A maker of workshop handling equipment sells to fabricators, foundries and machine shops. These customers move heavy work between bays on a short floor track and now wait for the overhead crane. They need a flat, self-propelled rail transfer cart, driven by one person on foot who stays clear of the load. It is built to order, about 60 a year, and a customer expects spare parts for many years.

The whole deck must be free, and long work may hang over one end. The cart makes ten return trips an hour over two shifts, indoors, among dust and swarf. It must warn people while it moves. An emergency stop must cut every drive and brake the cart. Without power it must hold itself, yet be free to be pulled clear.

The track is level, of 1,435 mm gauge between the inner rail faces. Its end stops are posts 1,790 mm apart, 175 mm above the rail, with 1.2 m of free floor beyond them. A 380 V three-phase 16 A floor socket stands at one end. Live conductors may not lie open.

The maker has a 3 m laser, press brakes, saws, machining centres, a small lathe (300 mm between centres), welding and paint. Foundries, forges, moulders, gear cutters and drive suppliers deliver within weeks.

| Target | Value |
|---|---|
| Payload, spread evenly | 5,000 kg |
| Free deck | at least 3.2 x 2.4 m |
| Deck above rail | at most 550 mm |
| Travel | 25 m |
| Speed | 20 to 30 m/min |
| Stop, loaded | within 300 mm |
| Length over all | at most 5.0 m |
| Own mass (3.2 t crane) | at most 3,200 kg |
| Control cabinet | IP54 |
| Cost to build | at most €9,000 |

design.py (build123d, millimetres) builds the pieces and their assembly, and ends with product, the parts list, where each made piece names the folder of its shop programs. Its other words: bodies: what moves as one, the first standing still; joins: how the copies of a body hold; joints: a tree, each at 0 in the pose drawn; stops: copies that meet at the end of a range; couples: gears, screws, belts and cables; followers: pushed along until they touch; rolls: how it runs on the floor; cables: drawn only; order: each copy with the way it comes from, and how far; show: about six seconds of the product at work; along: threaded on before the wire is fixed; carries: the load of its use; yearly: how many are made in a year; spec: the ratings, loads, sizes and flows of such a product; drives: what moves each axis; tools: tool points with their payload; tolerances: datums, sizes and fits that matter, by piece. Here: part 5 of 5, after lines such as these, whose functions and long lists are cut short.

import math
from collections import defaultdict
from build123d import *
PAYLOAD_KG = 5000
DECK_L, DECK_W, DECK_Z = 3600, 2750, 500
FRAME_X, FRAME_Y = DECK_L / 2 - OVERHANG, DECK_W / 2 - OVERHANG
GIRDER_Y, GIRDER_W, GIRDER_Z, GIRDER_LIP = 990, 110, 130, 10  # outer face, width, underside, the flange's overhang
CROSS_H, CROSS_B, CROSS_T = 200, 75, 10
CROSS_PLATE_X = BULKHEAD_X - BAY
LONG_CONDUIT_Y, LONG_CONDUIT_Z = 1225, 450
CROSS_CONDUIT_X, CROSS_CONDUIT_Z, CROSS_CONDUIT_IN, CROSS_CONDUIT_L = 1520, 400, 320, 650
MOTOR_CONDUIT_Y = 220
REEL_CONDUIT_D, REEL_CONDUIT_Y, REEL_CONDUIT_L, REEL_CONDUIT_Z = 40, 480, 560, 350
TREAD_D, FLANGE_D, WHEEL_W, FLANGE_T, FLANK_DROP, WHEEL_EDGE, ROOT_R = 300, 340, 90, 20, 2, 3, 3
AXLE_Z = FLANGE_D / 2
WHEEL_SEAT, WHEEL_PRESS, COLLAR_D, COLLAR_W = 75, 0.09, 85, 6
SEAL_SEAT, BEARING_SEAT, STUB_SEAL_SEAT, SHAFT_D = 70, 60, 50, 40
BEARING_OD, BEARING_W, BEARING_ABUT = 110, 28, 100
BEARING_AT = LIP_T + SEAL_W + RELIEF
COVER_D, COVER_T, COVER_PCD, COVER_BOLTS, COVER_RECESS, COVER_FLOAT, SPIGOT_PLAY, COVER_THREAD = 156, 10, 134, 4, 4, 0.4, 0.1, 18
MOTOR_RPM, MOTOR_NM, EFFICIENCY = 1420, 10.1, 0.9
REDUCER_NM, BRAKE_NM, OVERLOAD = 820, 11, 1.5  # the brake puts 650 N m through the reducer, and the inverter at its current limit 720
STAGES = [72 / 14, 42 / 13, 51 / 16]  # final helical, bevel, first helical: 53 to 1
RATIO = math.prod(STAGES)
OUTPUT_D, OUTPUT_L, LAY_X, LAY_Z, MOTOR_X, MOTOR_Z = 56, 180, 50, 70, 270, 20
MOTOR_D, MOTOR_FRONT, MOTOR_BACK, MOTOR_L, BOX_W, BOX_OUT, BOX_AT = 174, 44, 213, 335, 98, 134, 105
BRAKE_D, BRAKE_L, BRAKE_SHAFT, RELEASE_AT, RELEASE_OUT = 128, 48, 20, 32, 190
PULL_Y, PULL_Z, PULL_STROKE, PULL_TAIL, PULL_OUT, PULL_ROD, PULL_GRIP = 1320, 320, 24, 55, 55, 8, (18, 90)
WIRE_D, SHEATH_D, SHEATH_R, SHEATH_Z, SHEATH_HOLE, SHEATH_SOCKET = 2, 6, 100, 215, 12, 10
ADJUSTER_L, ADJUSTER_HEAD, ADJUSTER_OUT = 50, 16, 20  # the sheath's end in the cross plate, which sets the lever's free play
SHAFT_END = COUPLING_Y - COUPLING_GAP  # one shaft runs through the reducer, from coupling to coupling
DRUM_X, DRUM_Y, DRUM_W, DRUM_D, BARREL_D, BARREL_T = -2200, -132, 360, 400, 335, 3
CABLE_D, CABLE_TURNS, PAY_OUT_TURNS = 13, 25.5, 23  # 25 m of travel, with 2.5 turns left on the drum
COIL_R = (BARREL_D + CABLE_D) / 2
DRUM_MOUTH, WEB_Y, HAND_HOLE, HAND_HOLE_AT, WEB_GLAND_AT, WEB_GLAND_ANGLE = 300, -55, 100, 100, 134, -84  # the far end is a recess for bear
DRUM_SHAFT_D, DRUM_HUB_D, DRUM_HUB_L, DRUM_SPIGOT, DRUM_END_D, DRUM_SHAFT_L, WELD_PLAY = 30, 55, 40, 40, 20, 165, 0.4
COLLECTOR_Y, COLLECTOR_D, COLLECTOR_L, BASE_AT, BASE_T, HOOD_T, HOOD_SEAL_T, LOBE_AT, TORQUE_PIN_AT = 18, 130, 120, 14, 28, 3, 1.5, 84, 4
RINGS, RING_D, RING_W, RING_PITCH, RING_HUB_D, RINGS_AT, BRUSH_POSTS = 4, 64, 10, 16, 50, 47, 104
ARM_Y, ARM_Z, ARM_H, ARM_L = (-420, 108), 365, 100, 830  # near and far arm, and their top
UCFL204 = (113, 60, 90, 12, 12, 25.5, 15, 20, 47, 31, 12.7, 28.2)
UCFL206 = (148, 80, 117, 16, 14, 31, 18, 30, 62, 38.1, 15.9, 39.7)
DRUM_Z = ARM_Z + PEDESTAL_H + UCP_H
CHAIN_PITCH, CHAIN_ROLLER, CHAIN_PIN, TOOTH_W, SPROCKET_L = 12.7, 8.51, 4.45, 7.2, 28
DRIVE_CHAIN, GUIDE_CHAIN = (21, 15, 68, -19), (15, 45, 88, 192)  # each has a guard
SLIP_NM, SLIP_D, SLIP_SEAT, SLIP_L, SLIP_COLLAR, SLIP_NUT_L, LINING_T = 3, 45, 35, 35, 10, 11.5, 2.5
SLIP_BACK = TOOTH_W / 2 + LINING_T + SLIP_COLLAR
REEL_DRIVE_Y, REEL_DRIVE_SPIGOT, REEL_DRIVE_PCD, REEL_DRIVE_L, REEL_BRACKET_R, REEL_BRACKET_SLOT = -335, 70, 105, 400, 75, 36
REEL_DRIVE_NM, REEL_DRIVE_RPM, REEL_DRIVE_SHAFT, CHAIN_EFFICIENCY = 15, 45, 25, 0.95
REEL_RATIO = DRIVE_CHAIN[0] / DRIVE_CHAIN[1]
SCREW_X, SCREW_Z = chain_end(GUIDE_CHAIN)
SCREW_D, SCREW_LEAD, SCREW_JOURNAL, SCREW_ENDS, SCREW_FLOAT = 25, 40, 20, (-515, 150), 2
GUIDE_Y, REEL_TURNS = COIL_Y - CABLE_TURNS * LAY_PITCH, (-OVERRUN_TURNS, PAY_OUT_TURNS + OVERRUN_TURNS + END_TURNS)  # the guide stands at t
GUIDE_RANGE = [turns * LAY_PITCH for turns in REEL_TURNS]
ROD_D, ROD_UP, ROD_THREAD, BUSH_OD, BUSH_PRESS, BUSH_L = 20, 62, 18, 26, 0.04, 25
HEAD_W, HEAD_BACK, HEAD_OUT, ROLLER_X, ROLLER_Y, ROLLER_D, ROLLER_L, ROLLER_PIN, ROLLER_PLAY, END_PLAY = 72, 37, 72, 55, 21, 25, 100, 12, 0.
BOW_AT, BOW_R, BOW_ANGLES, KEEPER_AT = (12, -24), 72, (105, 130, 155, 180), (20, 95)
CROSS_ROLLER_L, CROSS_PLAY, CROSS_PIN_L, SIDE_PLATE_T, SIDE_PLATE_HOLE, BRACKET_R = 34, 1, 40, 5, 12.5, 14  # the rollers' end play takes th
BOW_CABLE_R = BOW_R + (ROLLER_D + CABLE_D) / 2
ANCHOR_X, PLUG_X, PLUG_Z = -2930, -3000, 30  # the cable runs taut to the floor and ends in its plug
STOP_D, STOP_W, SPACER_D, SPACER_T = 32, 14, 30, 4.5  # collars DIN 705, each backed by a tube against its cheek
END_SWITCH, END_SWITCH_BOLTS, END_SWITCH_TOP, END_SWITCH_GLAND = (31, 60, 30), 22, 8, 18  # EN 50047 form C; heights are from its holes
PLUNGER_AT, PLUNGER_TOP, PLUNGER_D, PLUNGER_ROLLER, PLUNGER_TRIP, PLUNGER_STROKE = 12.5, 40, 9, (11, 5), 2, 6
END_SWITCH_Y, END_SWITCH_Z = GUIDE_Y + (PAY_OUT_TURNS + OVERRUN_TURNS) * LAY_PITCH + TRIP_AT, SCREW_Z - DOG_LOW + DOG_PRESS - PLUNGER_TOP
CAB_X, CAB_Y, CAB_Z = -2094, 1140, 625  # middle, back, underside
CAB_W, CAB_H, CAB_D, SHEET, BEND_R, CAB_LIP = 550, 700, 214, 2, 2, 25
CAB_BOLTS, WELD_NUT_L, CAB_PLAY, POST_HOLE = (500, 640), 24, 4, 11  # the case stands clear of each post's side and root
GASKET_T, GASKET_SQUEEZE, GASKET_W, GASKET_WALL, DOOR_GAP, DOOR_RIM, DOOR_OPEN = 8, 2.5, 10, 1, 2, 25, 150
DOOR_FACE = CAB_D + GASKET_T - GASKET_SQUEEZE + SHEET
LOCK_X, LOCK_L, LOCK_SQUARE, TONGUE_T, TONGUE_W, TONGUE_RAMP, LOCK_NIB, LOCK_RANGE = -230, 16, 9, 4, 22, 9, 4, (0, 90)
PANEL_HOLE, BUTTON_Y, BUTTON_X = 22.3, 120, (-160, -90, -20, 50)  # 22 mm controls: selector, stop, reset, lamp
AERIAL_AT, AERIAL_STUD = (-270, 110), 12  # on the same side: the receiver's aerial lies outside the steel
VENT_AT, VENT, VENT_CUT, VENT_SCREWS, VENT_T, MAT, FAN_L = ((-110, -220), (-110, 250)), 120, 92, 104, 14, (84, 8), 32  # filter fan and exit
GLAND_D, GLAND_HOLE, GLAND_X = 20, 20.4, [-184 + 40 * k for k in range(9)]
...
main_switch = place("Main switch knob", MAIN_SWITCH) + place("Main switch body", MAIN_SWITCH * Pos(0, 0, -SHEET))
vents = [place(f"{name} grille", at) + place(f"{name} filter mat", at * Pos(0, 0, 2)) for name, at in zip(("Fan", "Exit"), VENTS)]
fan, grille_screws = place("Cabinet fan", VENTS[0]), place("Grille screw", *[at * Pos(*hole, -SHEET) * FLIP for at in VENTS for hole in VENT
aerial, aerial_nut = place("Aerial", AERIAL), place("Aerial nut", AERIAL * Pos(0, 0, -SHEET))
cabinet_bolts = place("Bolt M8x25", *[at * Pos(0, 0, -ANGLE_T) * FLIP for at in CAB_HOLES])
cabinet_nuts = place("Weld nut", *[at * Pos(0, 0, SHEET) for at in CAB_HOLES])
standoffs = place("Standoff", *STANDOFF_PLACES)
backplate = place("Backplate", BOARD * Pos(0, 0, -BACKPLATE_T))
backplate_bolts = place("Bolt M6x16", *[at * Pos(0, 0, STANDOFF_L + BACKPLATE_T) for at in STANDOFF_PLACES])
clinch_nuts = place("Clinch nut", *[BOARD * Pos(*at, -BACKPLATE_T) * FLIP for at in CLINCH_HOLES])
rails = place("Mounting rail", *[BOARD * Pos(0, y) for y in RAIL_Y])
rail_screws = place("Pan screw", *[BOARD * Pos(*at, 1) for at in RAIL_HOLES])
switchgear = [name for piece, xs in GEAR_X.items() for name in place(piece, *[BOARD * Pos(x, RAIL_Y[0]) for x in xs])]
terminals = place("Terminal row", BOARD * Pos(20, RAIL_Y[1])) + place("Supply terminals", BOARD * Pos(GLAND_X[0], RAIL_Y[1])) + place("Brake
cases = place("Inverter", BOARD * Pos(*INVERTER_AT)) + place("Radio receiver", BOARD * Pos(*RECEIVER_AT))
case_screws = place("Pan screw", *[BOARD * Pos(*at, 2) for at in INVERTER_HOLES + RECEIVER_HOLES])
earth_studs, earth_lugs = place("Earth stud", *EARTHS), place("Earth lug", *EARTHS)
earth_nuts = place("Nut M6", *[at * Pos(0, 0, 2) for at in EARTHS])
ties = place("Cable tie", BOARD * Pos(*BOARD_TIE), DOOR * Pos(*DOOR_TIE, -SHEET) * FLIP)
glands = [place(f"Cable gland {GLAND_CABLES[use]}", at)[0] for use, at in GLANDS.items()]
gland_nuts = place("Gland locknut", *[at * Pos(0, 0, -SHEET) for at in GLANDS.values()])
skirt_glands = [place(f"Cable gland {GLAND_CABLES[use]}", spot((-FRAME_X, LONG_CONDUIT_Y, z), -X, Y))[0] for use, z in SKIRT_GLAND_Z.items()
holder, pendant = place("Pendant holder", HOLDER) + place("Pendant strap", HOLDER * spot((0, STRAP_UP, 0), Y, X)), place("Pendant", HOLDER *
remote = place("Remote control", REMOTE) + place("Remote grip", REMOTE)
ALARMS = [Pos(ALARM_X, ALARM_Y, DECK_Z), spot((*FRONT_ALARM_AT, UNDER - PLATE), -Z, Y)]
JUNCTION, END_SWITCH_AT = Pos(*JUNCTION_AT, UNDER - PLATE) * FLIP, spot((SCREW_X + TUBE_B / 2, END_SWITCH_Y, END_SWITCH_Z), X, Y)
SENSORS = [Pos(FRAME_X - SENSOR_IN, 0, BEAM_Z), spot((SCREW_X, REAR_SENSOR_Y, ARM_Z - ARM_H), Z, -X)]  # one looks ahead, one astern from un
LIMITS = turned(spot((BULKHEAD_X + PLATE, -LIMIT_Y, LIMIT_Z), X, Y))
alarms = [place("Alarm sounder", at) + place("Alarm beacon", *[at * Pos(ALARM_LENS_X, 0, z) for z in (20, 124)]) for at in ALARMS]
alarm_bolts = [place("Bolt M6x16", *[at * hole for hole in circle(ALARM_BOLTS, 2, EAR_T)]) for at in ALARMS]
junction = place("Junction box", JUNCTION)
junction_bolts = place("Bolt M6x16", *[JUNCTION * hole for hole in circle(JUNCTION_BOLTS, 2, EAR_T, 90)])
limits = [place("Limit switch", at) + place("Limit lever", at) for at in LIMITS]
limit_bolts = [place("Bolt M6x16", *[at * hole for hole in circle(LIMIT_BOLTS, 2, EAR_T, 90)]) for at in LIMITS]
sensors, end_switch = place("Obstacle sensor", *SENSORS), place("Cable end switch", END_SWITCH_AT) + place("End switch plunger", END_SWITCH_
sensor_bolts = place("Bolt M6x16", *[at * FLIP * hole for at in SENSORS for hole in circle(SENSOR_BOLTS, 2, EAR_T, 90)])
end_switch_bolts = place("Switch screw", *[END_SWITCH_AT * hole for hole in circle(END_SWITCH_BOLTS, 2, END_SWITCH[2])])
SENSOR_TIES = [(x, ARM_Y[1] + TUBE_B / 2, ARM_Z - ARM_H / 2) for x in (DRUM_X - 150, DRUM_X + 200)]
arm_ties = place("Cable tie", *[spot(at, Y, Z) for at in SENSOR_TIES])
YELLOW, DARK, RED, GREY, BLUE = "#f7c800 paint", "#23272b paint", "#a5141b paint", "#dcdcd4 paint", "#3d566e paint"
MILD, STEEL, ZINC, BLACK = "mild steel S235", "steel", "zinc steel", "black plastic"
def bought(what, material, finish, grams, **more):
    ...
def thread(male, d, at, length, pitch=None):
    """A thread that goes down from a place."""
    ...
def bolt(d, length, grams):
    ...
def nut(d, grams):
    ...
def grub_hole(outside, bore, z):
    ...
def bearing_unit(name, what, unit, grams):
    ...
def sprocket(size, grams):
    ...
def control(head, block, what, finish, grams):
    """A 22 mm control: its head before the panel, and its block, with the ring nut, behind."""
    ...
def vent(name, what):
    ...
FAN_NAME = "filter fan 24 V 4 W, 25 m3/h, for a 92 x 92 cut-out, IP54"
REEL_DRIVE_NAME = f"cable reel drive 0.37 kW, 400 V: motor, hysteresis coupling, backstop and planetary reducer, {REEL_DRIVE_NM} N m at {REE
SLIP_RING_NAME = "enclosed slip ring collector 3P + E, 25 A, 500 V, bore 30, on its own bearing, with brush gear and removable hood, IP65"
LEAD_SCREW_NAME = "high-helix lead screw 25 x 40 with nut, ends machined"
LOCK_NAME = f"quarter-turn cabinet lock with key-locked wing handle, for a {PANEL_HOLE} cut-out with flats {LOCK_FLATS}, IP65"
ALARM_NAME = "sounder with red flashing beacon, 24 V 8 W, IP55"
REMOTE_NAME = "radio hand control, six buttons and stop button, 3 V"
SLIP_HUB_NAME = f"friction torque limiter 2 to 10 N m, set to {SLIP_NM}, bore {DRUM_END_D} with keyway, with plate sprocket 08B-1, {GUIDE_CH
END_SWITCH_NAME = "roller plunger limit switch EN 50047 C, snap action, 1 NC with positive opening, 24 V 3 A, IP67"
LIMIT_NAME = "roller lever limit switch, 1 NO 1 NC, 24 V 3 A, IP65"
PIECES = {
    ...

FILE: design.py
    "Eye bolt": bought("lifting eye bolt DIN 580 M8, 140 kg", STEEL, RED, 55, threads=[thread(True, 8, Location(), EYE_BOLT_L)]),
    **bearing_unit("Drum bearing", "two-bolt flange bearing UCFL206 for a 30 mm shaft", UCFL206, (620, 170, 140)),
    **bearing_unit("Screw bearing", "two-bolt flange bearing UCFL204 for a 20 mm shaft", UCFL204, (300, 88, 72)),
    "Slip ring hub": bought(SLIP_RING_NAME, "PA6-GF30", BLACK, 190, threads=grub_hole(RING_HUB_D, DRUM_SHAFT_D, RING_HUB_SCREW)),
    "Slip ring": bought(SLIP_RING_NAME, "brass", "brass", 105), "Carbon brush": bought(SLIP_RING_NAME, "carbon", "blackened steel", 4),
    "Brush carrier": bought(SLIP_RING_NAME, "PA6-GF30", BLACK, 80, threads=[thread(False, 5, Pos(*at, COLLECTOR_L - HOOD_T), HOOD_THREAD) for at in BRUSH_HOLES]),
    "Collector base": bought(SLIP_RING_NAME, "PA6-GF30", BLACK, 480, threads=[thread(False, GLAND_D, Pos(LOBE_AT, 0, BASE_TOP), GLAND_THREAD, 1.5)]),
    "Collector seal": bought(SLIP_RING_NAME, "rubber EPDM", "black rubber", 4), "Collector hood": bought(SLIP_RING_NAME, "PC", "#a5141b plastic", 150),
    "Reel drive motor": bought(REEL_DRIVE_NAME, "cast iron", RED, 21000, threads=[thread(False, 8, at, COVER_THREAD) for at in circle(REEL_DRIVE_PCD, 4, 0, 45)]),
    "Reel drive shaft": bought(REEL_DRIVE_NAME, STEEL, STEEL, 650),
    "Drum sprocket": sprocket(DRUM_SPROCKET, 450), "Drive sprocket": sprocket(DRIVE_SPROCKET, 300),
    "Guide pinion": bought(SLIP_HUB_NAME, "steel C45", RED, 95), "Guide sprocket": sprocket(GUIDE_SPROCKET, 1600),
    "Slip hub": bought(SLIP_HUB_NAME, STEEL, "blackened steel", 220, threads=[*grub_hole(SLIP_D, DRUM_END_D, SLIP_COLLAR / 2), thread(True, SLIP_SEAT, Pos(0, 0, SLIP_L), SLIP_L - SLIP_BACK - TOOTH_W / 2, 1.5)]),
    "Slip lining": bought(SLIP_HUB_NAME, "phenolic laminate", BLACK, 3), "Slip hub nut": bought(SLIP_HUB_NAME, STEEL, "blackened steel", 45, threads=[thread(False, SLIP_SEAT, Pos(0, 0, SLIP_NUT_L), SLIP_NUT_L, 1.5)]),
    "Drive chain": bought(f"roller chain 08B-1, simplex, {DRIVE_CHAIN[2]} pitches", STEEL, "blackened steel", 600),
    "Guide chain": bought(f"roller chain 08B-1, simplex, {GUIDE_CHAIN[2]} pitches", STEEL, "blackened steel", 780),
    "Lead screw": bought(LEAD_SCREW_NAME, STEEL, "blackened steel", 2300), "Lead nut": bought(LEAD_SCREW_NAME, "bronze", "bronze", 430),
    "Guide bush": bought("sintered bronze bush 20 x 26 x 25, ISO 2795, oiled", "sintered bronze", "bronze", 36),
    **{name: bought(f"shoulder screw ISO 7379, 12 x {long}, M10, with thread lock", STEEL, "blackened steel", grams, threads=[thread(True, 10, Location(), 16)])
       for name, long, grams in (("Roller pin", ROLLER_L, 114), ("Cross roller pin", CROSS_PIN_L, 61))},
    "Stop collar": bought("shaft collar DIN 705 A 20, with M6 set screw hole", STEEL, ZINC, 52, threads=grub_hole(STOP_D, ROD_D, 0)),
    "Hinge fixed half": bought("weld-on hinge knuckle 12 x 30 with foot", MILD, GREY, 30),
    "Hinge door half": bought("weld-on hinge knuckle 12 x 30", MILD, GREY, 28),
    "Hinge pin": bought("grooved pin with head 6 x 60", STEEL, ZINC, 14),
    "Lock body": bought(LOCK_NAME, "zinc", "chrome", 35, threads=[thread(True, 22, Location(), LOCK_L, 1.5)]),
    "Lock handle": bought(LOCK_NAME, "zinc", "chrome", 40, threads=[thread(False, 6, Pos(0, 0, -LOCK_L - TONGUE_T) * FLIP, 18)]),
    "Lock tongue": bought("cranked cam 38 mm for a quarter-turn lock", STEEL, ZINC, 22),
    "Lock nut": bought("panel nut M22 x 1.5", STEEL, ZINC, 10, threads=[thread(False, 22, Location(), 5, 1.5)]),
    **control("Emergency stop button", "Stop contact block", "emergency stop button 22 mm, turn to release, 2 NC, 24 V 4 A, IP65", "#c4161c plastic", (45, 35)),
    **control("Reset button", "Reset contact block", "push button 22 mm, 1 NO, 24 V 4 A, IP65", "#1f5fbf plastic", (18, 30)),
    **control("Selector switch", "Selector contact block", "key selector switch 22 mm, 3 positions, 2 NO 3 NC, 24 V 4 A, IP65", BLACK, (60, 45)),
    **control("Supply lamp", "Lamp block", "pilot lamp 22 mm, LED 24 V 0.5 W, IP65", "white plastic", (15, 30)),
    **control("Main switch knob", "Main switch body", "main switch 22 mm, padlockable, 3 poles, 25 A 690 V, IP65", "#c4161c plastic", (45, 130)),
    "Weld nut": bought("closed weld nut M8, 16 x 24", MILD, STEEL, 29, threads=[thread(False, 8, FLIP, WELD_NUT_L - 3)]),
    "Cable tie": bought("cable tie on an adhesive base 20 x 20", "PA6", "white plastic", 2),
    "Standoff": bought("weld standoff 12 x 20, tapped M6", MILD, STEEL, 14, threads=[thread(False, 6, Pos(0, 0, STANDOFF_L), 17)]),
    "Earth stud": bought("weld stud ISO 13918 PT M6 x 16", MILD, "copper", 4, threads=[thread(True, 6, Pos(0, 0, 16), 15)]),
    "Earth lug": bought("crimp ring terminal for earth wire, 4 mm2", "copper", "copper", 3),
    "Mounting rail": bought("top-hat rail EN 60715 35 x 7.5, 420 long", STEEL, ZINC, 138),
    "Main breaker": bought("circuit breaker C16, 3 poles, 400 V 16 A", "PA6", "white plastic", 360),
    "Control supply": bought("power supply 400 V to 24 V DC, 5 A 120 W, fused", "aluminium", "aluminium", 650),
    "Reel breaker": bought("motor protection breaker 1 to 1.6 A, 400 V, with auxiliary contact 1 NO", "PA6", "grey plastic", 260),
    "Contactor": bought("contactor 3 poles, 12 A 400 V, with mirror contact 1 NC, coil 24 V DC", "PA6", "grey plastic", 480),
    "Relay": bought("relay in socket, 2 changeovers, 8 A, coil 24 V DC", "PA6", "#2a6ebb plastic", 70),
    "Brake relay": bought("relay with force-guided contacts in socket, 1 NO 1 NC, 24 V 4 A DC-13, coil 24 V DC", "PA6", "#c4161c plastic", 70),
    "Brake varistor": bought("two-level terminal block with varistor across its levels, for a 24 V DC coil, 10 A", "PA6", "grey plastic", 20),
    "Safety relay": bought("emergency stop safety relay, 24 V DC, 3 redundant NO 6 A (4 A DC-13), with monitored manual reset", "PA6", "#f0c800 plastic", 200),
    "Phase relay": bought("phase sequence and phase loss relay, 400 V, 1 changeover 5 A", "PA6", "white plastic", 80),
    "Supply terminals": bought("four terminal blocks 6 mm2, 41 A 800 V, with earth terminal, end plates and screwed warning cover, IP20", "PA6", "#f0c800 plastic", 90),
    "Terminal row": bought("row of 36 terminal blocks 4 mm2, 32 A 800 V, with earth terminals", "PA6", "grey plastic", 450),
    "Inverter": bought("frequency inverter 400 V, 1.5 kW, 4.2 A, torque limit 150%, with fan and braking resistor, 55 W loss", "PC-ABS", "#33373b plastic", 1600),
    "Radio receiver": bought("radio receiver 24 V 5 W, 6 relays and stop relay", "ABS", "#f0a800 plastic", 450),
    **{f"Cable gland {d}": bought("cable gland M20 x 1.5, cable 7 to 13 mm, nylon, IP68", "PA6", BLACK, 11, threads=[thread(True, GLAND_D, Location(), 9, 1.5)]) for d in sorted({*GLAND_CABLES.values(), CABLE_D})},
    **vent("Fan", FAN_NAME), "Cabinet fan": bought(FAN_NAME, "PBT-GF30", BLACK, 110), **vent("Exit", "exit filter for a 92 x 92 cut-out, IP54"),
    "Aerial": bought("puck aerial 433 MHz, stud M12 x 1, IP67", "ABS", BLACK, 40, threads=[thread(True, AERIAL_STUD, Location(), 12, 1)]),
    "Aerial nut": bought("panel nut M12 x 1", STEEL, ZINC, 5, threads=[thread(False, AERIAL_STUD, Location(), 5, 1)]),
    "Gland locknut": bought("gland locknut M20 x 1.5, nylon", "PA6", BLACK, 2, threads=[thread(False, GLAND_D, Location(), 5, 1.5)]),
    "Pendant": bought("pendant control, 3 buttons and stop button, 24 V, IP65", "ABS", "#f0a800 plastic", 450),
    "Remote control": bought(REMOTE_NAME, "PA6-GF30", "#8e1a1a plastic", 220), "Remote grip": bought(REMOTE_NAME, "PA6-GF30", BLACK, 60),
    "Alarm sounder": bought(ALARM_NAME, "ABS", BLACK, 1100), "Alarm beacon": bought(ALARM_NAME, "PC", "#b3141b plastic", 90),
    "Junction box": bought("junction box 100 x 100 x 55 with terminals and glands, IP65", "aluminium", "grey paint", 450),
    "Limit switch": bought(LIMIT_NAME, "zinc", BLACK, 320), "Limit lever": bought(LIMIT_NAME, STEEL, "blackened steel", 50),
    "Obstacle sensor": bought("photoelectric obstacle sensor, 24 V 2 W, range 3 m, IP67", "ABS", BLACK, 120),
    "Cable end switch": bought(END_SWITCH_NAME, "zinc", BLACK, 170), "End switch plunger": bought(END_SWITCH_NAME, STEEL, STEEL, 15),
    "Bolt M6x16": bolt(6, 16, 8), "Bolt M8x25": bolt(8, 25, 19), "Bolt M10x35": bolt(10, 35, 35), "Bolt M10x40": bolt(10, 40, 38),
    "Bolt M12x25": bolt(12, 25, 44), "Bolt M12x40": bolt(12, 40, 57), "Bolt M16x50": bolt(16, 50, 127),
    "Nut M6": nut(6, 3), "Nut M8": nut(8, 7), "Nut M10": nut(10, 12), "Nut M16": nut(16, 42),
    "Set screw M6x6": {"bought": "ISO4026 M6x6"}, "Set screw M6x10": {"bought": "ISO4026 M6x10"},  # fitted with thread lock
    "Hood screw": {"bought": "ISO7045 M5x12"}, "Pan screw": {"bought": "ISO7045 M5x8"}, "Grille screw": {"bought": "ISO7045 M5x12"}, "Clinch nut": {"bought": "CLINCH M5"},
    "Switch screw": {"bought": "ISO4762 M4x35"},  # fitted with thread lock
}


def flat(*names):
    return [name for some in names for name in ([some] if isinstance(some, str) else flat(*some))]


def join(kind, first, *others):
    return [[other, first, kind] for other in flat(*others)]


def paired(kind, firsts, seconds):
    return [[first, second, kind] for first, second in zip(firsts, seconds)]


def each(kind, firsts, *others):
    return [pair for first in firsts for pair in join(kind, first, *others)]


# "side" is near, far; "end" is front, rear.
# Welds are MAG fillets; the deck plates are butt-welded, the cabinet's seams and reliefs TIG-welded shut, and the earth studs stud-welded. The beads are left off
JOINS = join("weld", deck[1], deck[0], deck[2], cross_members) + each("weld", side_beams, deck, end_beams)
for side in (0, 1):
    outer, inner = webs[2 * side:2 * side + 2]
    JOINS += join("weld", outer, diaphragms[3 * side:3 * side + 3], ribs[5 * side:5 * side + 5]) + join("weld", inner, cross_members, cross_plates)
    JOINS += each("weld", [outer, inner], top_flanges[side], bottom_flanges[side], deck, bulkheads)
    JOINS += join("weld", side_beams[side], ribs[5 * side:5 * side + 5], bulkheads, eyes[2 * side:2 * side + 2], tip_posts[2 * side:2 * side + 2])
for k, plate in enumerate((deck[0], deck[2], deck[2], deck[0])):
    JOINS += join("weld", plate, eyes[k]) + each("weld", [plate, eyes[k]], eye_gussets[2 * k:2 * k + 2])

for bay, some in enumerate(stringers):
    JOINS += each("weld", [deck[1], *cross_members[bay:bay + 2]], some)
for end, plate in enumerate((deck[2], deck[0])):
    noses = nose_webs[4 * end:4 * end + 4] + reel_webs * end
    beams = wheel_beams[4 - 4 * end:8 - 4 * end] + reducer_beams * end
    JOINS += join("weld", plate, end_beams[end], bulkheads[end], cross_plates[end], noses) + join("weld", skirts[end], end_beams[end], noses)
    JOINS += join("weld", bulkheads[end], noses, beams, long_conduit) + join("weld", cross_plates[end], beams)
JOINS += [
    *paired("weld", bearing_pads + reducer_pads, wheel_beams + reducer_beams), *paired("press", foot_dowels, [pad for pad in bearing_pads for _ in SIDES]),
    *paired("weld", cross_conduits, [nose_webs[0], nose_webs[3], nose_webs[4]]), *join("weld", motor_conduit[0], bulkheads[1], cross_plates[1]), *join("weld", alarm_pad[0], deck[2]),
    *join("weld", skirts[1], reel_arms, gussets, reel_conduit, drive_bracket), *join("weld", arm_tie[0], reel_arms),
    *paired("weld", tip_soles, tip_posts), *join("weld", guide_back[0], reel_arms[0], pedestals[0]),
    *paired("weld", reel_arms * 3, gussets + pedestals + cheeks), *paired("weld", arm_caps + stand_caps, reel_arms + stand_arms),
    *each("weld", stand_arms, end_beams[1], shelf), *join("weld", shelf[0], posts, legs), *join("weld", back_rail[0], posts), *paired("weld", end_rails * 2, posts + legs),
    *join("weld", barrel[0], drum_flanges, drum_web), *join("weld", drum_shaft[0], drum_flanges[0]), *join("weld", drum_web[0], spindle), *join("weld", bearer[0], upright, mouth_guard), *join("weld", guide_head[0], guide_brackets),
    *join("weld", shell[0], caps, fixed_hinges, door_stops, cabinet_nuts, standoffs, earth_studs[0], holder), *join("weld", door[0], door_hinges, earth_studs[1]), *paired("weld", earth_studs[2:], caps[:1] + shelf),
    *paired("press", wheels, axles), *paired("press", inner_rings, [axle for axle in axles for _ in SIDES]), *paired("press", seals, housings), *paired("press", stub_seals, covers[1:4:2]),
    *join("press", guide_block[0], guide_bushes), *join("press", bearer[0], torque_pin), *join("press", backplate[0], clinch_nuts), *paired("press", hinge_pins, fixed_hinges),
    *paired("press", conduit_bushes + spindle_bush, [tube for tube in long_conduit + cross_conduits + motor_conduit + reel_conduit for _ in SIDES] + spindle),
    *paired("press", sheath_bushes, [bulkheads[1], *sheath_webs]),
    *paired("glue", ties, backplate + door), *join("glue", reel_arms[1], arm_ties), *join("glue", gasket[0], door),
    *join("snap", rails[0], switchgear), *join("snap", rails[1], terminals), *join("rests", caps[1], remote[0]), *join("rests", holder[0], pendant),
]


def wheel_set(k):
    return flat(wheels[k], axles[k], wheel_keys[k], inner_rings[2 * k:2 * k + 2], circlips[2 * k:2 * k + 2])


CROSS_ROLLER_NAMES = [f"bow roller {k + 1}" for k in range(len(BOW_ANGLES))] + ["upper roller"]
BODIES = {
    "frame": [deck[1]],
    "drive wheels": flat(wheel_set(0), wheel_set(1), stub_keys, axle_couplings, shaft_couplings, coupling_bolts, coupling_nuts, coupling_grubs, key_grubs,
                         drive_shaft, output_key, shaft_keys, shaft_collars, collar_grubs, reducer[2]),
    "near idle wheel": wheel_set(2), "far idle wheel": wheel_set(3),
    "lay shaft": [reducer[3]], "bevel shaft": [reducer[4]], "motor rotor": [reducer[5], motor[1], brake[1]],
    "drum": flat(barrel, drum_flanges, drum_shaft, drum_web, spindle, spindle_bush, drum_glands, coil, drum_bearing[2], drum_bearing_grub, ring_stack, ring_grub, pillow[2], pillow_grub,
                 sprockets["Drum sprocket"], slip_key, slip_hub, slip_grub),
    "reel drive shaft": flat(reel_drive[1], sprockets["Drive sprocket"]),
    "lead screw": flat(lead_screw, sprockets["Guide sprocket"], [unit[2] for unit in screw_bearings], screw_grubs),
    "guide": flat(guide_block, lead_nut, nut_bolts, guide_bushes, guide_head, guide_brackets, head_bolts, dog, dog_bolts, roller_pins, cross_pins),
    "near roller": [rollers[1]], "far roller": [rollers[0]], **{name: [roller] for name, roller in zip(CROSS_ROLLER_NAMES, cross_rollers)},
    "door": flat(door, gasket, door_hinges, lock[0], lock_nut, controls, contacts, vents, fan, grille_screws, earth_studs[1], earth_lugs[1], earth_nuts[1], ties[1]),
    "lock": flat(lock[1], tongue), "end switch plunger": [end_switch[1]], "release handle": [release_pull[1]], "release lever": [brake[2]],
}


def hinge(name, moves, at, axis, on="frame", **more):
    return {"name": name, "type": "hinge", "on": on, "moves": moves, "at": list(at.position), "axis": list(axis), **more}


def slide(name, moves, at, axis, **more):
    return {**hinge(name, moves, at, axis, **more), "type": "slide"}


RELEASE_RATIO = math.degrees(1 / RELEASE_OUT)
JOINTS = [
    hinge("travel", "drive wheels", REDUCER, Y), hinge("near idle wheel", "near idle wheel", UNITS[2], Y), hinge("far idle wheel", "far idle wheel", UNITS[3], Y),
    hinge("lay shaft", "lay shaft", REDUCER * LAY_AXIS, Y), hinge("bevel shaft", "bevel shaft", REDUCER * BEVEL_AXIS * Pos(0, 0, 130), X), hinge("travel motor", "motor rotor", MOTOR, X),
    hinge("reel", "drum", along(DRUM_X, DRUM_Y, DRUM_Z), -Y, range=[360 * turns for turns in REEL_TURNS]), hinge("reel drive", "reel drive shaft", REEL_DRIVE, -Y), hinge("lead screw", "lead screw", SCREW, -Y),
    slide("guide", "guide", GUIDE, Y, range=GUIDE_RANGE), slide("end switch", "end switch plunger", END_SWITCH_AT * PLUNGER, Z, range=[-PLUNGER_STROKE, 0]),
    slide("brake release", "release handle", PULL, -X, range=[0, PULL_STROKE], holds_by="hand"),  # the brake's springs draw it back
    hinge("release lever", "release lever", BRAKE * Pos(0, 0, RELEASE_AT), -Z, range=[0, PULL_STROKE * RELEASE_RATIO]),
    hinge("near roller", "near roller", PLACES["Guide roller"][1], Z, "guide"), hinge("far roller", "far roller", PLACES["Guide roller"][0], Z, "guide"),
    *[hinge(name, name, at, Y, "guide") for name, at in zip(CROSS_ROLLER_NAMES, PLACES["Cross roller"])],
    hinge("lock", "lock", LOCK, Y, "door", range=list(LOCK_RANGE), holds_by=lock),  # its own O-ring, and the pull of the gasket, keep it set
    hinge("door", "door", HINGES[0], Z, range=[0, DOOR_OPEN], holds_by="hand"),
]
COUPLES = [
    {"follows": "lay shaft", "drive": "travel", "ratio": -STAGES[0], "between": [reducer[3], reducer[2]], "unit": True},
    {"follows": "bevel shaft", "drive": "lay shaft", "ratio": STAGES[1], "between": [reducer[4], reducer[3]], "unit": True},
    {"follows": "travel motor", "drive": "bevel shaft", "ratio": -STAGES[2], "between": [reducer[5], reducer[4]], "unit": True},
    {"follows": "reel drive", "drive": "reel", "between": ["Drive sprocket-1", "Drum sprocket-1"], "belt": chains[0]},
    {"follows": "lead screw", "drive": "reel", "between": ["Guide sprocket-1", "Guide pinion-1"], "belt": chains[1]},
    {"follows": "guide", "drive": "lead screw", "ratio": SCREW_LEAD / 360, "between": [lead_nut[0], lead_screw[0]], "unit": True},
    {"follows": "release lever", "drive": "brake release", "ratio": RELEASE_RATIO, "cable": True},
]


def cable(d, *corners, body="frame", within=Location(), finish="black rubber", radius=None):
    """Straight runs between corners, bent at a radius or at four diameters. A body's name among the corners carries those after it."""
    points, through = [], []
    for corner in corners:
        if isinstance(corner, str):
            body = corner
        else:
            points.append((body, (within * Pos(corner)).position))
    runs = [(q - p).normalized() for (_, p), (_, q) in zip(points, points[1:])]
    for (body, at), before, after in zip(points, runs[:1] + runs, runs + runs[-1:]):
        tangent = (radius or 4 * d) * math.tan(math.radians(before.get_angle(after)) / 2)
        through += [[body, list(at - before * tangent), list(before)], [body, list(at + after * tangent), list(after)]][tangent < 0.1:]
    return {"d": d, "finish": finish, "through": through}


def wire(d, *corners, finish="grey plastic"):
    """In the cabinet, from the backplate's middle."""
    return cable(d, *corners, within=BOARD, finish=finish)


def curve(d, *stations):
    """A cable through stations: a body, and a place whose y is the cable's way."""
    return {"d": d, "finish": "black rubber", "through": [[body, list(at.position), list(at.y_axis.direction)] for body, at in stations]}


def from_cabinet(use, z):
    """Corners from the terminals out through a gland, and down to a height."""
    gland = GLANDS[use].position
    inside = [(BOARD * Pos(CAB_X - gland.X, RAIL_Y[1] - TERMINALS[1] / 2 - down, 22)).position for down in (0, 30)]
    return [*inside, gland + Z * 40, Vector(gland.X, gland.Y, z)]


def to_door(beside, low):
    """From the terminals through a tie, down in a slack loop, and up through the door's tie."""
    x, door_x, z = BOARD_TIE[0] + beside, DOOR_TIE[0] + beside, DOOR_INSIDE - TIE_H
    return [(x, RAIL_Y[1] - TERMINALS[1] / 2, TIE_H), (x, low, TIE_H), (door_x, low, z), "door", (door_x, DOOR_TIE[1], z)]


def reel_duct(use, out, up):
    """From the cabinet through the conduit behind the rear skirt."""
    x, z = -FRAME_X - REEL_CONDUIT_D / 2 - out, REEL_CONDUIT_Z + up
    return [*from_cabinet(use, z), (x, REEL_CONDUIT_Y + REEL_CONDUIT_L + 50, z), (x, REEL_CONDUIT_Y - 60, z)]


def through_skirt(use):
    return [*from_cabinet(use, SKIRT_GLAND_Z[use]), (INSIDE_SKIRT, LONG_CONDUIT_Y, SKIRT_GLAND_Z[use])]


def along_arm(up):
    """Through the ties on the far arm, to the level-wind."""
    (x, y, z), (start, _, _) = SENSOR_TIES
    return [(start + 60, y + TIE_H, z + up), (x - 40, y + TIE_H, z + up)]


def from_junction(x):
    return [(x, JUNCTION_AT[1] - 50, 445), (x, JUNCTION_AT[1] - 110, 445), (x, JUNCTION_AT[1] - 200, CROSS_CONDUIT_Z)]


def at_point(frame, *point):
    return (frame * Pos(*point)).position


REEL_BOX = REEL_DRIVE * Rot(0, 0, REEL_BOX_ANGLE) * Pos(REEL_BOX_R, 0, -REEL_BOX_AT - 32)
MOTOR_BOX = MOTOR * Pos(BOX_OUT - 26, 0, -BOX_AT)
INSIDE_SKIRT, PENDANT_TOP = -FRAME_X + 140, HOLDER * Pos(HOLDER_D / 2, SHEET + 260)
DOOR_INSIDE = DOOR_FACE - 2 * SHEET - STANDOFF_L - BACKPLATE_T
TO_ANCHOR = Vector(ANCHOR_X, GUIDE_Y, PLUG_Z) - BOW.position
DROP_ANGLE = math.degrees(math.atan2(TO_ANCHOR.Z, TO_ANCHOR.X) % math.tau - math.acos(BOW_CABLE_R / TO_ANCHOR.length))  # where the cable leaves the bow
ON_BOW = [BOW * Rot(0, 0, angle) * Pos(BOW_CABLE_R, 0) for angle in (LEAVE_ANGLE, (LEAVE_ANGLE + DROP_ANGLE) / 2, DROP_ANGLE)]
DIVE_R, DIVE_ANGLE = 130, 80  # the cable's curve from the first turn into the barrel
END_SWITCH_TAIL, UNDER_TIE = at_point(END_SWITCH_AT * PLUNGER, 0, 0, -END_SWITCH[1] - END_SWITCH_GLAND), ARM_Z - ARM_H - 20
SHEATH = [at_point(ABUTMENT, 0, 0, ADJUSTER_OUT + ADJUSTER_HEAD - SHEATH_SOCKET), (-CROSS_CONDUIT_X, -RELEASE_OUT, SHEATH_Z), (-CROSS_CONDUIT_X, 0, PULL_Z), (-CROSS_CONDUIT_X, PULL_Y, PULL_Z), at_point(PULL, 0, 0, SHEATH_SOCKET - PULL_TAIL)]
AERIAL_IN = AERIAL_AT[1] - SHEET - STANDOFF_L - BACKPLATE_T
EARTH, CONTROL = "#3c9a2e plastic", "#1f3f8f plastic"

# Supply: 380 V three-phase and earth, 16 A: plug > reeling cable 4 x 2.5 > slip rings, brushes > supply cable 4 x 2.5 > covered supply terminals > main switch > main breaker.
#   Travel motor, 3.5 A, 5 A at peak: main breaker > line contactor > inverter > terminals > motor cable 4 x 1.5 + 2 x 0.75.
#   Reel drive, 1.1 A: main breaker > reel breaker > reel contactor > terminals > reel cable 4 x 1.5. The phase relay watches the main breaker's input.
# Control: 24 V DC, 5 A, from the control supply: contactor coils, relays, receiver, lamp, fan, alarms, sensors and brake.
#   Brake, 1.3 A: control supply > second contact of the safety relay > brake relay, worked by the inverter > varistor, across the coil > terminals > the motor cable's pair > terminal box > brake lead.
#   Forward and reverse relays, worked by the receiver or the pendant > inverter inputs; the limit switch and the obstacle sensor of each end open that end's relay. Their second contacts sound the alarms.
#   Stop chain, into the safety relay: the stop buttons on door and pendant, the receiver's stop relay, the reel breaker's contact, the phase relay and the cable end switch.
#   The safety relay's first contact feeds the coils of both contactors, so the cart runs only while the reel pulls, and its third the relays' coils.
#   It holds itself in from the reset button, through the contactors' mirror contacts and the brake relay's NC contact: a welded one refuses the reset.
#   Key selector: 1 radio, 2 pendant, 3 pendant in reverse only. Worked at 1: an NO contact feeds the receiver, an NC feeds the pendant, and a second NC bridges the receiver's stop relay.
#   Worked at 3: an NO contact bridges the cable end switch, and an NC opens the pendant's forward line.
#   Rear alarm, pendant, rear limit switch, rear sensor and cable end switch have a cable each; front alarm, sensor and limit switch share the control cable 12 x 0.75 to the junction box.
# Earth: the fourth core > earth ring and spindle > earth brush > supply terminals > backplate, case, door, frame, and both motors by their cables.
CABLES = [
    curve(CABLE_D, ("guide", along(DRUM_X, GUIDE_Y, DRUM_Z) * Rot(0, 0, LEAVE_ANGLE) * Pos(COIL_R, 0)), *[("guide", at) for at in ON_BOW],
          ("frame", ON_BOW[-1] * Pos(0, math.sqrt(TO_ANCHOR.length ** 2 - BOW_CABLE_R ** 2) + PLUG_X - ANCHOR_X)), ("frame", spot((PLUG_X, GUIDE_Y, PLUG_Z), Z, Y))),
    curve(CABLE_D, *[("drum", at) for at in (*[COIL * Pos(COIL_R - DIVE_R, 0) * Rot(0, 0, -k * DIVE_ANGLE / 2) * Pos(DIVE_R, 0) * Rot(0, 0, 180) for k in range(3)],
                                             *[WEB * spot((x, 0, z), -way * Y, X) for x, z, way in ((WEB_GLAND_AT, -32, 1), (WEB_GLAND_AT, 20, 1))], WEB * spot((WEB_GLAND_AT / 2, 0, 20 + WEB_GLAND_AT / 2), Z, Y),
                                             *[WEB * spot((0, 0, z), Y, X) for z in (20, WEB_Y - COLLECTOR_Y - RING_HUB_L)])]),
    cable(12, *reel_duct("supply", 0, -8), (LOBE.position.X, ARM_Y[1] + 55, REEL_CONDUIT_Z - 8), (LOBE.position.X, ARM_Y[1] + 55, DRUM_Z), at_point(LOBE, 0, 0, -GLAND_THREAD)),
    cable(10, *reel_duct("reel drive", 0, 9), at_point(REEL_BOX, 0, 0, -240), REEL_BOX.position),
    cable(7, *reel_duct("end switch", 10, 2), *along_arm(3), *[(END_SWITCH_TAIL.X, ARM_Y[1] + 35, z) for z in (SENSOR_TIES[0][2] + 3, UNDER_TIE)], (END_SWITCH_TAIL.X, END_SWITCH_Y, UNDER_TIE), END_SWITCH_TAIL),
    cable(7, *reel_duct("sensor", -10, 2), *along_arm(-3), (SCREW_X + 110, ARM_Y[1] + 35, ARM_Z - ARM_H - 35), at_point(SENSORS[1], -110, 0, -35), at_point(SENSORS[1], SENSOR_IN - 55, 0, -35)),
    cable(12, *through_skirt("motor"), (-CROSS_CONDUIT_X, GIRDER_Y + 90, CROSS_CONDUIT_Z), (-CROSS_CONDUIT_X, MOTOR_CONDUIT_Y, CROSS_CONDUIT_Z),
          (100 - CROSS_PLATE_X, MOTOR_CONDUIT_Y, CROSS_CONDUIT_Z), at_point(MOTOR_BOX, 0, AXLE_Z + MOTOR_Z - CROSS_CONDUIT_Z, 0), at_point(MOTOR_BOX, 0, -BOX_W / 2 - 16, 0)),
    cable(5, (BOX_OUT - 26, 0, -BOX_AT - BOX_W / 2 - 16), (BOX_OUT - 26, 0, -MOTOR_BACK - 32), (BRAKE_D / 2, 0, -MOTOR_BACK - 32), within=MOTOR),
    cable(SHEATH_D, *SHEATH, finish=BLACK, radius=SHEATH_R),
    cable(WIRE_D, at_point(BRAKE, -RELEASE_OUT, 0, RELEASE_AT), "frame", at_point(ABUTMENT, 0, 0, ADJUSTER_OUT - ADJUSTER_L - 5), *SHEATH[1:-1], "release handle", at_point(PULL, 0, 0, PULL_FLOOR),
          body="release lever", finish=STEEL, radius=SHEATH_R),
    cable(10, *through_skirt("control"), (-LONG_CONDUIT_L / 2 - 120, LONG_CONDUIT_Y, LONG_CONDUIT_Z), (JUNCTION_AT[0] - 50, LONG_CONDUIT_Y, LONG_CONDUIT_Z)),
    cable(7, *through_skirt("limit switch"), at_point(LIMITS[1], 0, 14, 150), at_point(LIMITS[1], 0, 14, 56)),
    cable(7, *from_cabinet("alarm", DECK_Z + 45), (GLANDS["alarm"].position.X, CAB_Y + 20, DECK_Z + 45), (ALARM_X + ALARM_HORN_X, CAB_Y + 20, DECK_Z + 45), at_point(ALARMS[0], ALARM_HORN_X, ALARM_BACK, 45)),
    cable(10, *from_cabinet("pendant", DECK_Z + 45), at_point(PENDANT_TOP, 82, DECK_Z + 45 - PENDANT_TOP.position.Z, 0), at_point(PENDANT_TOP, 82, 60, 0), at_point(PENDANT_TOP, 0, 60, 0), PENDANT_TOP.position),
    cable(7, *from_junction(CROSS_CONDUIT_X - 4), (CROSS_CONDUIT_X - 4, -LIMIT_Y - 50, CROSS_CONDUIT_Z), at_point(LIMITS[0], 0, 14, 170), at_point(LIMITS[0], 0, 14, 56)),
    cable(6, *from_junction(CROSS_CONDUIT_X + 4), (CROSS_CONDUIT_X + 4, 0, CROSS_CONDUIT_Z), at_point(SENSORS[0], -120, 0, -35), at_point(SENSORS[0], SENSOR_IN - 55, 0, -35)),
    cable(7, *[at_point(ALARMS[1], x, y, 20) for x, y in ((35, JUNCTION_AT[0] + 50 - FRONT_ALARM_AT[0]), (35, -90), (ALARM_HORN_X, -90), (ALARM_HORN_X, -ALARM_BACK))]),
    wire(8, (GLAND_X[0], -165, 42), (GLAND_X[0], -130, 42), (130, -130, 42), (238, -90, 95), (238, 177.5, 95)),  # supply terminals, main switch
    wire(8, (238, 222.5, 95), (238, 290, 95), (160, 290, 35), (160, 232, 35)),  # main switch, main breaker
    wire(8, (150, 148, 48), (150, 95, 48), (-80, 95, 48), (-80, 148, 48)),  # main breaker, line contactor
    wire(6, (168, 148, 20), (168, 100, 20), (25, 100, 20), (25, 148, 20)),  # main breaker, reel breaker
    wire(4, (132, 148, 32), (132, 115, 32), (95, 115, 32), (95, 135, 32)),  # main breaker, control supply
    wire(4, (165, 232, 15), (165, 258, 15), (197, 258, 15), (197, 232, 15)),  # main breaker, phase relay
    wire(6, (30, 232, 35), (30, 270, 35), (-25, 270, 35), (-25, 232, 35)),  # reel breaker, reel contactor
    wire(6, (-25, 148, 15), (-25, -165, 15)),  # reel contactor, terminals
    wire(6, (-80, 232, 48), (-80, 275, 48), (-205, 275, 48), (-205, 110, 48), (-150, 110, 48), (-150, 60, 48)),  # line contactor, inverter
    wire(8, (-130, -100, 25), (-130, -165, 25)),  # inverter, terminals
    wire(4, (85, 245, 20), (85, 290, 20), (-145, 290, 20), (-145, 232, 20), finish=CONTROL),  # control supply, relays
    wire(4, (-182, 240, 12), (-182, 265, 12), (-90, 265, 12), (-90, 232, 12), finish=CONTROL),  # safety relay, line contactor's coil
    wire(4, (-194, 240, 30), (-194, 282, 30), (-160, 282, 30), (-160, 232, 30), finish=CONTROL),  # safety relay, relays and their supply
    wire(3, (190, 148, 40), (190, 125, 40), (150, 125, 62), (35, 125, 62), (35, 148, 62), finish=CONTROL),  # stop chain: phase relay, reel breaker's contact
    wire(3, (12, 148, 62), (12, 110, 62), (-184, 110, 62), (-184, 140, 62), finish=CONTROL),  # on to the safety relay, with the contactors' mirror contacts
    wire(4, (-194, 140, 12), (-194, -120, 12), (-150, -120, 12), (-150, -165, 12), finish=CONTROL),  # safety relay, terminals: stop buttons, reset, selector and cable end switch
    wire(4, (-70, 232, 12), (-70, 265, 12), (-35, 265, 12), (-35, 232, 12), finish=CONTROL),  # on to the reel contactor's coil
    wire(4, (-125, 148, 22), (-125, 60, 22), finish=CONTROL),  # relays, inverter
    wire(3, (85, 245, 62), (85, 280, 62), (-194, 280, 62), (-194, 240, 62), finish=CONTROL),  # brake's feed: control supply, safety relay's second contact
    wire(3, (-182, 240, 40), (-182, 262, 40), (-125, 262, 40), (-125, 232, 40), finish=CONTROL),  # on to the brake relay's contact
    wire(3, (-120, 148, 40), (-120, 85, 40), (VARISTOR_X, 85, 28), (VARISTOR_X, -165, 28), finish=CONTROL),  # on to the varistor
    wire(4, (VARISTOR_X, -165, 12), (VARISTOR_X, -145, 12), (30, -145, 12), (30, -165, 12), finish=CONTROL),  # on to the motor cable's terminals, with the coil's return
    wire(3, (-130, 148, 42), (-130, 122, 42), (-190, 122, 42), (-190, 140, 42), finish=CONTROL),  # brake relay's NC contact, safety relay's reset loop
    wire(4, (40, 45, 32), (40, 75, 32), (-165, 75, 32), (-165, 148, 32), finish=CONTROL),  # receiver, relays
    wire(4, (60, -85, 25), (60, -165, 25), finish=CONTROL),  # receiver, terminals
    wire(5, (-145, 148, 12), (-145, 95, 12), (-55, 95, 12), (-55, -165, 12), finish=CONTROL),  # relays, terminals
    wire(6, *to_door(2.5, -295), (DOOR_TIE[0] + 2.5, BUTTON_Y, DOOR_INSIDE - TIE_H), (140, BUTTON_Y, 165), (BUTTON_X[-1] + 15, BUTTON_Y, 165)),  # terminals, door
    *[wire(5, "door", (a + 15, BUTTON_Y, 165), (b - 15, BUTTON_Y, 165)) for a, b in zip(BUTTON_X, BUTTON_X[1:])],
    wire(4, "door", (BUTTON_X[-1], BUTTON_Y - 20, 175), (BUTTON_X[-1], VENT_AT[0][1], 175), (VENT_AT[0][0] + VENT_CUT / 2, VENT_AT[0][1], 175), finish=CONTROL),  # lamp, fan
    wire(3, (CAB_W / 2 - 12, AERIAL_AT[0], AERIAL_IN), (240, AERIAL_AT[0], AERIAL_IN), (240, RECEIVER_AT[1], 40), (RECEIVER_AT[0] + RECEIVER[0] / 2, RECEIVER_AT[1], 40), finish=BLACK),  # aerial, receiver
    wire(4, (-191, -310, -19), (-155, -310, -19), (-155, -310, 16), (-155, -215, 16), finish=EARTH),  # cabinet's earth stud, terminals
    wire(4, *to_door(-3, -305), (DOOR_TIE[0] - 3, -110, DOOR_INSIDE - TIE_H), (178, -110, DOOR_INSIDE - 3.5), (180, -226, DOOR_INSIDE - 3.5), finish=EARTH),  # terminals, door's earth stud
    cable(4, *[at_point(EARTHS[k], 0, out, 3.5) for k, out in ((2, 24), (2, 60), (3, 60), (3, 24))], finish=EARTH),  # case, frame
]


def put(names, way=None, travel=120, **more):
    return {"put": flat(names), **({"from": list(way), "travel": travel} if way is not None else {}), **more}


def one_by_one(names, way, travel=120):
    return [put(name, way, travel) for name in names]


def group(name, *steps):
    return {"group": name, "steps": list(steps)}


def out_of(name):
    """The way that a copy's z points."""
    return place_of(name).z_axis.direction


def fit(names, travel=70):
    """Copies that come in along their own axis, those of one direction together."""
    ways = defaultdict(list)
    for name in flat(names):
        ways[tuple(round(v, 6) for v in out_of(name))].append(name)
    return [put(some, way, travel) for way, some in ways.items()]


def fit_sideways(names, axial, about, way, *moves):
    """Copies that come in from the side that they lie on, and then along their own axis."""
    sides = {side: [name for name in names if (place_of(name).position - about.position).dot(way) * side > 0] for side in SIDES}
    return [put(some, path=[list(move) for move in (out_of(some[0]) * axial, way * 80 * side, *moves)]) for side, some in sides.items()]


def keyed(name, way):
    shaft_key, wheel, grub = sprockets[name]
    return [*fit(shaft_key, 20), put(wheel, way, 200), *fit(grub, 30)]


TO_SPINDLE = [-Y * 40, WEB.y_axis.direction * HAND_HOLE_AT, Y * 250]  # through the hand hole
ORDER = []
for side, out in enumerate((-Y, Y)):
    ORDER += [group(f"girder {side + 1}", put(webs[2 * side]), put(diaphragms[3 * side:3 * side + 3], -out), put(top_flanges[side], Z), put(webs[2 * side + 1], -out))]
for k, (beam, sole) in enumerate(zip(wheel_beams + reducer_beams, bearing_pads + reducer_pads)):
    ORDER += [group(f"beam {k + 1}", put(beam), put(sole, -Z))]
ORDER += [
    put(deck[1]), put(deck[0], -X), put(deck[2], X), put("@girder 1", -Z, 400), put("@girder 2", -Z, 400), put(cross_members[0], -Z, 400),
    *[step for some, member in zip(stringers, cross_members[1:]) for step in (put(some, path=[[CROSS_B, 0, 0], [0, 0, -400]]), put(member, -Z, 400))], put(cross_plates, -Z, 400),
    put(bulkheads[0], X, 500), put(bulkheads[1], -X, 500), *one_by_one([f"@beam {k + 1}" for k in range(len(wheel_beams + reducer_beams))], -Z, 450),
    put(ribs, -Z, 400), put(bottom_flanges, -Z), put(side_beams[0], -Y), put(side_beams[1], Y), put(eyes, -Z, 400), put(eye_gussets, -Z, 400), put(tip_posts, -Z), put(tip_soles, -Z), put(nose_webs + reel_webs, -Z, 450),
    put(long_conduit, X, 3300), put(motor_conduit, -X, 900), *[put(name, path=[list(out_of(name) * -140), [0, 0, -400]]) for name in cross_conduits], put(alarm_pad, -Z, 450),
    put(end_beams[0], X), put(end_beams[1], -X), put(skirts[0], X), put(skirts[1], -X),
    put(reel_arms, -X), put(arm_tie, -Z), put(gussets, -Z), put(pedestals, Z), put(cheeks, Z), put(guide_back, -Y), put(drive_bracket, -X), put(reel_conduit, -X),
    put(stand_arms, -X), put(arm_caps + stand_caps, -X), put(shelf, Z), put(posts + legs, Z), put(end_rails, Z, 800), put(back_rail, Z, 800), put(earth_studs[3], Z),
]
for k in range(len(UNITS)):
    pair, steps = (2 * k, 2 * k + 1), []
    for h in pair:
        ORDER += [group(f"housing {h + 1}", put(housings[h]), put(seals[h], out_of(housings[h])), *fit(nipples[h], 20))]
        cover_or_group = covers[h]
        if covers[h].startswith("Seal"):
            cover_or_group = f"@cover {k + 1}"
            ORDER += [group(cover_or_group[1:], put(covers[h]), put(stub_seals[k], -out_of(covers[h])))]
        steps += [put(name, out_of(housings[h]), 160) for name in (f"@housing {h + 1}", [inner_rings[h], outer_rings[h]], circlips[h], cover_or_group)] + fit(cover_bolts[h])
    if k < 2:
        steps += [*fit(stub_keys[k], 20), put(axle_couplings[k], -out_of(axles[k])), *fit([coupling_grubs[k], key_grubs[k]], 30)]
    ORDER += [group(f"wheel unit {k + 1}", put(axles[k]), *fit(wheel_keys[k], 20), put(wheels[k], out_of(axles[k]), 180), *steps), put(housing_shims[2 * k:2 * k + 2], -Z, 400), put(f"@wheel unit {k + 1}", -Z, 400), *fit(foot_bolts[4 * k:4 * k + 4]), *fit(foot_dowels[4 * k:4 * k + 4])]
ORDER += [
    group("adjuster", put(adjuster), put(adjuster_nuts[0], X, ADJUSTER_L)), put("@adjuster", path=[list(X * -ADJUSTER_L), [0, 0, -300]]), *fit(adjuster_nuts[1], 40),
    group("drive shaft", put(drive_shaft), *fit(output_key, 20)),
    group("travel drive", put(reducer), put(motor + brake, X), *fit_sideways(motor_bolts, 45, MOTOR, Y), *fit_sideways(motor_nuts, 18, MOTOR, Y),
          put("@drive shaft", Y, 2 * SHAFT_END), *fit(shaft_collars, SHAFT_END), *fit(shaft_keys, 20), put(shaft_couplings[0], -Y), put(shaft_couplings[1], Y), *fit(collar_grubs + coupling_grubs[2:] + key_grubs[2:], 30)),
    put(reducer_shims, -Z, 450), put("@travel drive", -Z, 450), *fit(reducer_bolts), *[step for some in coupling_bolts + coupling_nuts for step in fit_sideways(some, 30, REDUCER, X, Z * -300)],
    *[put(name, path=[list(out_of(name) * 15), [0, 0, -450]]) for name in conduit_bushes + sheath_bushes], put(release_pull, -X), *fit(buffers), *fit(buffer_nuts, 40), put(blades, -Z), *fit(blade_bolts), *fit(skirt_glands), put(limits[0], -Z, 250), put(limits[1], -Z, 250), *fit(limit_bolts),
    put(sensors[0], path=[[-70, 0, 0], [0, 0, -350]]), put(sensors[1], -Z), put(end_switch, X), put(arm_ties, Y), put(junction, -Z, 450), put(alarms[1], -Z, 450), *fit([sensor_bolts, end_switch_bolts, junction_bolts, alarm_bolts[1]]),
    put(reel_drive, path=[[0, 9, 0], [0, 0, 250]]), *fit(reel_drive_bolts, 35), *keyed("Drive sprocket", -Y),
    group("drum bracket", put(bearer), put(upright, Z), put(mouth_guard, Y), put(torque_pin, Z), put(drum_bearing, path=[[0, 5, 0], [0, 0, 200]]), *fit(drum_bearing_bolts)),
    group("drum web", put(drum_web), put(spindle, Y)),
    group("drum", put(drum_flanges[0]), put(drum_shaft, -Y), put(barrel, Y), put("@drum web", Y, 200), put(drum_flanges[1], Y), put(spindle_bush, path=[list(move) for move in TO_SPINDLE]), *fit(drum_glands, 260),
          put(coil, in_place="wound"), *keyed("Drum sprocket", -Y), put(pillow, -Y, 150), *fit(eye_bolt), *fit(pillow_grub, 20), *fit(slip_key, 20), put(slip_hub, -Y), *fit(slip_grub, 30),
          put("@drum bracket", Y, 200), *fit(drum_bearing_grub, 20)),
    put("@drum", Z, 500), *fit(pillow_bolts + bearer_bolts), put(ring_stack + brush_gear + hood, Y, 200), *fit(ring_grub, 20), *fit(hood_screws + collector_gland), put(mouth_cover, Y), *fit(mouth_bolts),

    group("guide head", put(guide_head), put(guide_brackets, Z)),
    group("guide", put(guide_block), put(lead_nut, Y), *fit(nut_bolts), put(guide_bushes[0], -Y), put(guide_bushes[1], Y), put("@guide head", Z), *fit(head_bolts), put(dog, X), *fit(dog_bolts),
          put(rollers, Z), *fit(roller_pins, 140), put(cross_rollers, -X), *fit(cross_pins, 90), put(guide_rod, Y, 450), put(stop_collars[0], -Y, 150), put(stop_collars[1], Y), *fit(stop_grubs, 20),
          put(spacers[0], -Y), put(spacers[1], Y)),
    put("@guide", Z, 300), *fit(rod_bolts), put(lead_screw, -Y, 700),
    *[step for k, way in enumerate((-Y, Y)) for step in (put(screw_bearings[k], way), *fit(screw_bolts[k]), *fit(screw_nuts[k], 30), *fit(screw_grubs[k], 20))],
    *keyed("Guide sprocket", -Y), put(chains[0], in_place="threaded"), put(chains[1], in_place="threaded"), put(guard, Z, 250), *fit(guard_bolts), put(guide_guard, -Y), *fit(guide_guard_bolts), put(plug, -X),
    group("switchgear", put(backplate), put(clinch_nuts, -Y, 20), put(rails + cases, Y), *fit(rail_screws + case_screws), put(switchgear + terminals + ties[:1], Y)),
    group("case", put(shell), put(cabinet_nuts[::2], -Z), put(cabinet_nuts[1::2], Z), put(caps[0], -Z), put(caps[1], Z), put(standoffs + earth_studs[:1], Y, 250), put(earth_studs[2], -Z), put(fixed_hinges + door_stops + holder, -X),
          put(earth_lugs[2], -Z), *fit(earth_nuts[2]), put(earth_lugs[0], Y, 250), *fit(earth_nuts[0], 250), put("@switchgear", Y, 250),
          *fit(backplate_bolts, 250), *fit(glands), put(gland_nuts, Z, 30), *fit(main_switch[0]), put(main_switch[1], X, 30), *fit(aerial), put(aerial_nut, X, 15)),
    group("door", put(door), put(door_hinges, -X), put(earth_studs[1], -Y), put(gasket, -Y), put(earth_lugs[1], -Y), *fit(earth_nuts[1]), put(controls, Y), put(contacts + ties[1:], -Y),
          put(vents[0] + fan, Y), put(vents[1], Y), *fit(grille_screws), put(lock, Y), put(lock_nut, -Y), put(tongue[0], -Y), *fit(tongue[1])),
    put(earth_lugs[3], Z), *fit(earth_nuts[3]), put("@case", Y, 250), *fit(cabinet_bolts), put("@door", Y), *fit(hinge_pins), put(alarms[0], -Y), *fit(alarm_bolts[0], 30), put(pendant, path=[[0, 0, STRAP_UP + STRAP_H], [-120, 0, 0]]), put(remote, Z),
]

REEL_NM = round(REEL_DRIVE_NM * REEL_RATIO * CHAIN_EFFICIENCY)  # the coupling slips at this, so the cable pulls with about 115 N
SHOW_MM = 1500
SHOW_WHEELS, SHOW_DRUM = (round(math.degrees(SHOW_MM / r)) for r in (FLANGE_D / 2, COIL_R))
product = {
    "name": "Rail guided transfer cart, 5 t, with cable reel",
    "yearly": 60,
    "pieces": PIECES, "bodies": BODIES, "joins": JOINS, "joints": JOINTS, "couples": COUPLES, "cables": CABLES, "order": ORDER,
    "stops": [*[{"joint": "guide", "at": at, "between": [guide_block[0], collar]} for at, collar in zip(GUIDE_RANGE, stop_collars)],
              *[{"joint": "lock", "at": at, "between": lock[::-1]} for at in LOCK_RANGE], {"joint": "door", "at": DOOR_OPEN, "between": [door[0], door_stops[1]]},
              *[{"joint": "end switch", "at": at, "between": end_switch[::-1]} for at in (-PLUNGER_STROKE, 0)], *[{"joint": "brake release", "at": at, "between": release_pull[::-1]} for at in (0, PULL_STROKE)]],
    "followers": [{"joint": "end switch", "between": [end_switch[1], dog[0]], "toward": 1}],
    "rolls": {"along": list(X), "wheels": [["travel", wheels[0]], ["travel", wheels[1]], ["near idle wheel", wheels[2]], ["far idle wheel", wheels[3]]], "driven_by": "travel"},
    "drives": [{"joint": "travel", "by": motor[:2], "rated": round(MOTOR_NM * RATIO * EFFICIENCY, -1), "peak": round(OVERLOAD * MOTOR_NM * RATIO * EFFICIENCY, -1), "speed": round(MOTOR_RPM * 6 / RATIO), "brake": True},
               {"joint": "reel", "by": reel_drive, "rated": REEL_NM, "peak": REEL_NM, "speed": round(REEL_DRIVE_RPM * 6 / REEL_RATIO), "brake": True}],
    "tools": [{"on": deck[1], "at": [0, 0, DECK_Z], "payload_kg": PAYLOAD_KG}],
    "carries": [{"on": deck, "newtons": 9.81 * PAYLOAD_KG}],  # spread evenly over the deck, its centre between the rails
    "show": [{"move": {"door": 100}, "seconds": 0.8}, {"move": {"door": 0}, "seconds": 0.8}, {"move": {"lock": 90}, "seconds": 0.3},
             {"move": {"travel": SHOW_WHEELS, "reel": SHOW_DRUM}, "seconds": 3.5}, {"move": {"travel": 0, "reel": 0}, "seconds": 3.5}],
    "tolerances": {
        **{axle: {"features": [{"at": [0, BEARING_SEAT / 2, side * (BEARING_START + BEARING_W / 2)], "size": [0, 0.02], "ra": 0.8} for side in SIDES]} for axle in ("Driven axle", "Idle axle")},  # about k6
        "Bearing housing": {"features": [{"at": [BEARING_OD / 2, 0, BEARING_AT + BEARING_W / 2], "size": "H7", "ra": 0.8}]},
        "Wheel": {"features": [{"at": [0, WHEEL_SEAT / 2, WHEEL_W / 2], "size": "H6"}]},
        "together": [["Bearing housing", "Bearing pad"]]},
    "spec": {"grams": 2_800_000, "volts": 380, "watts": 2000, "ip": 54},
}
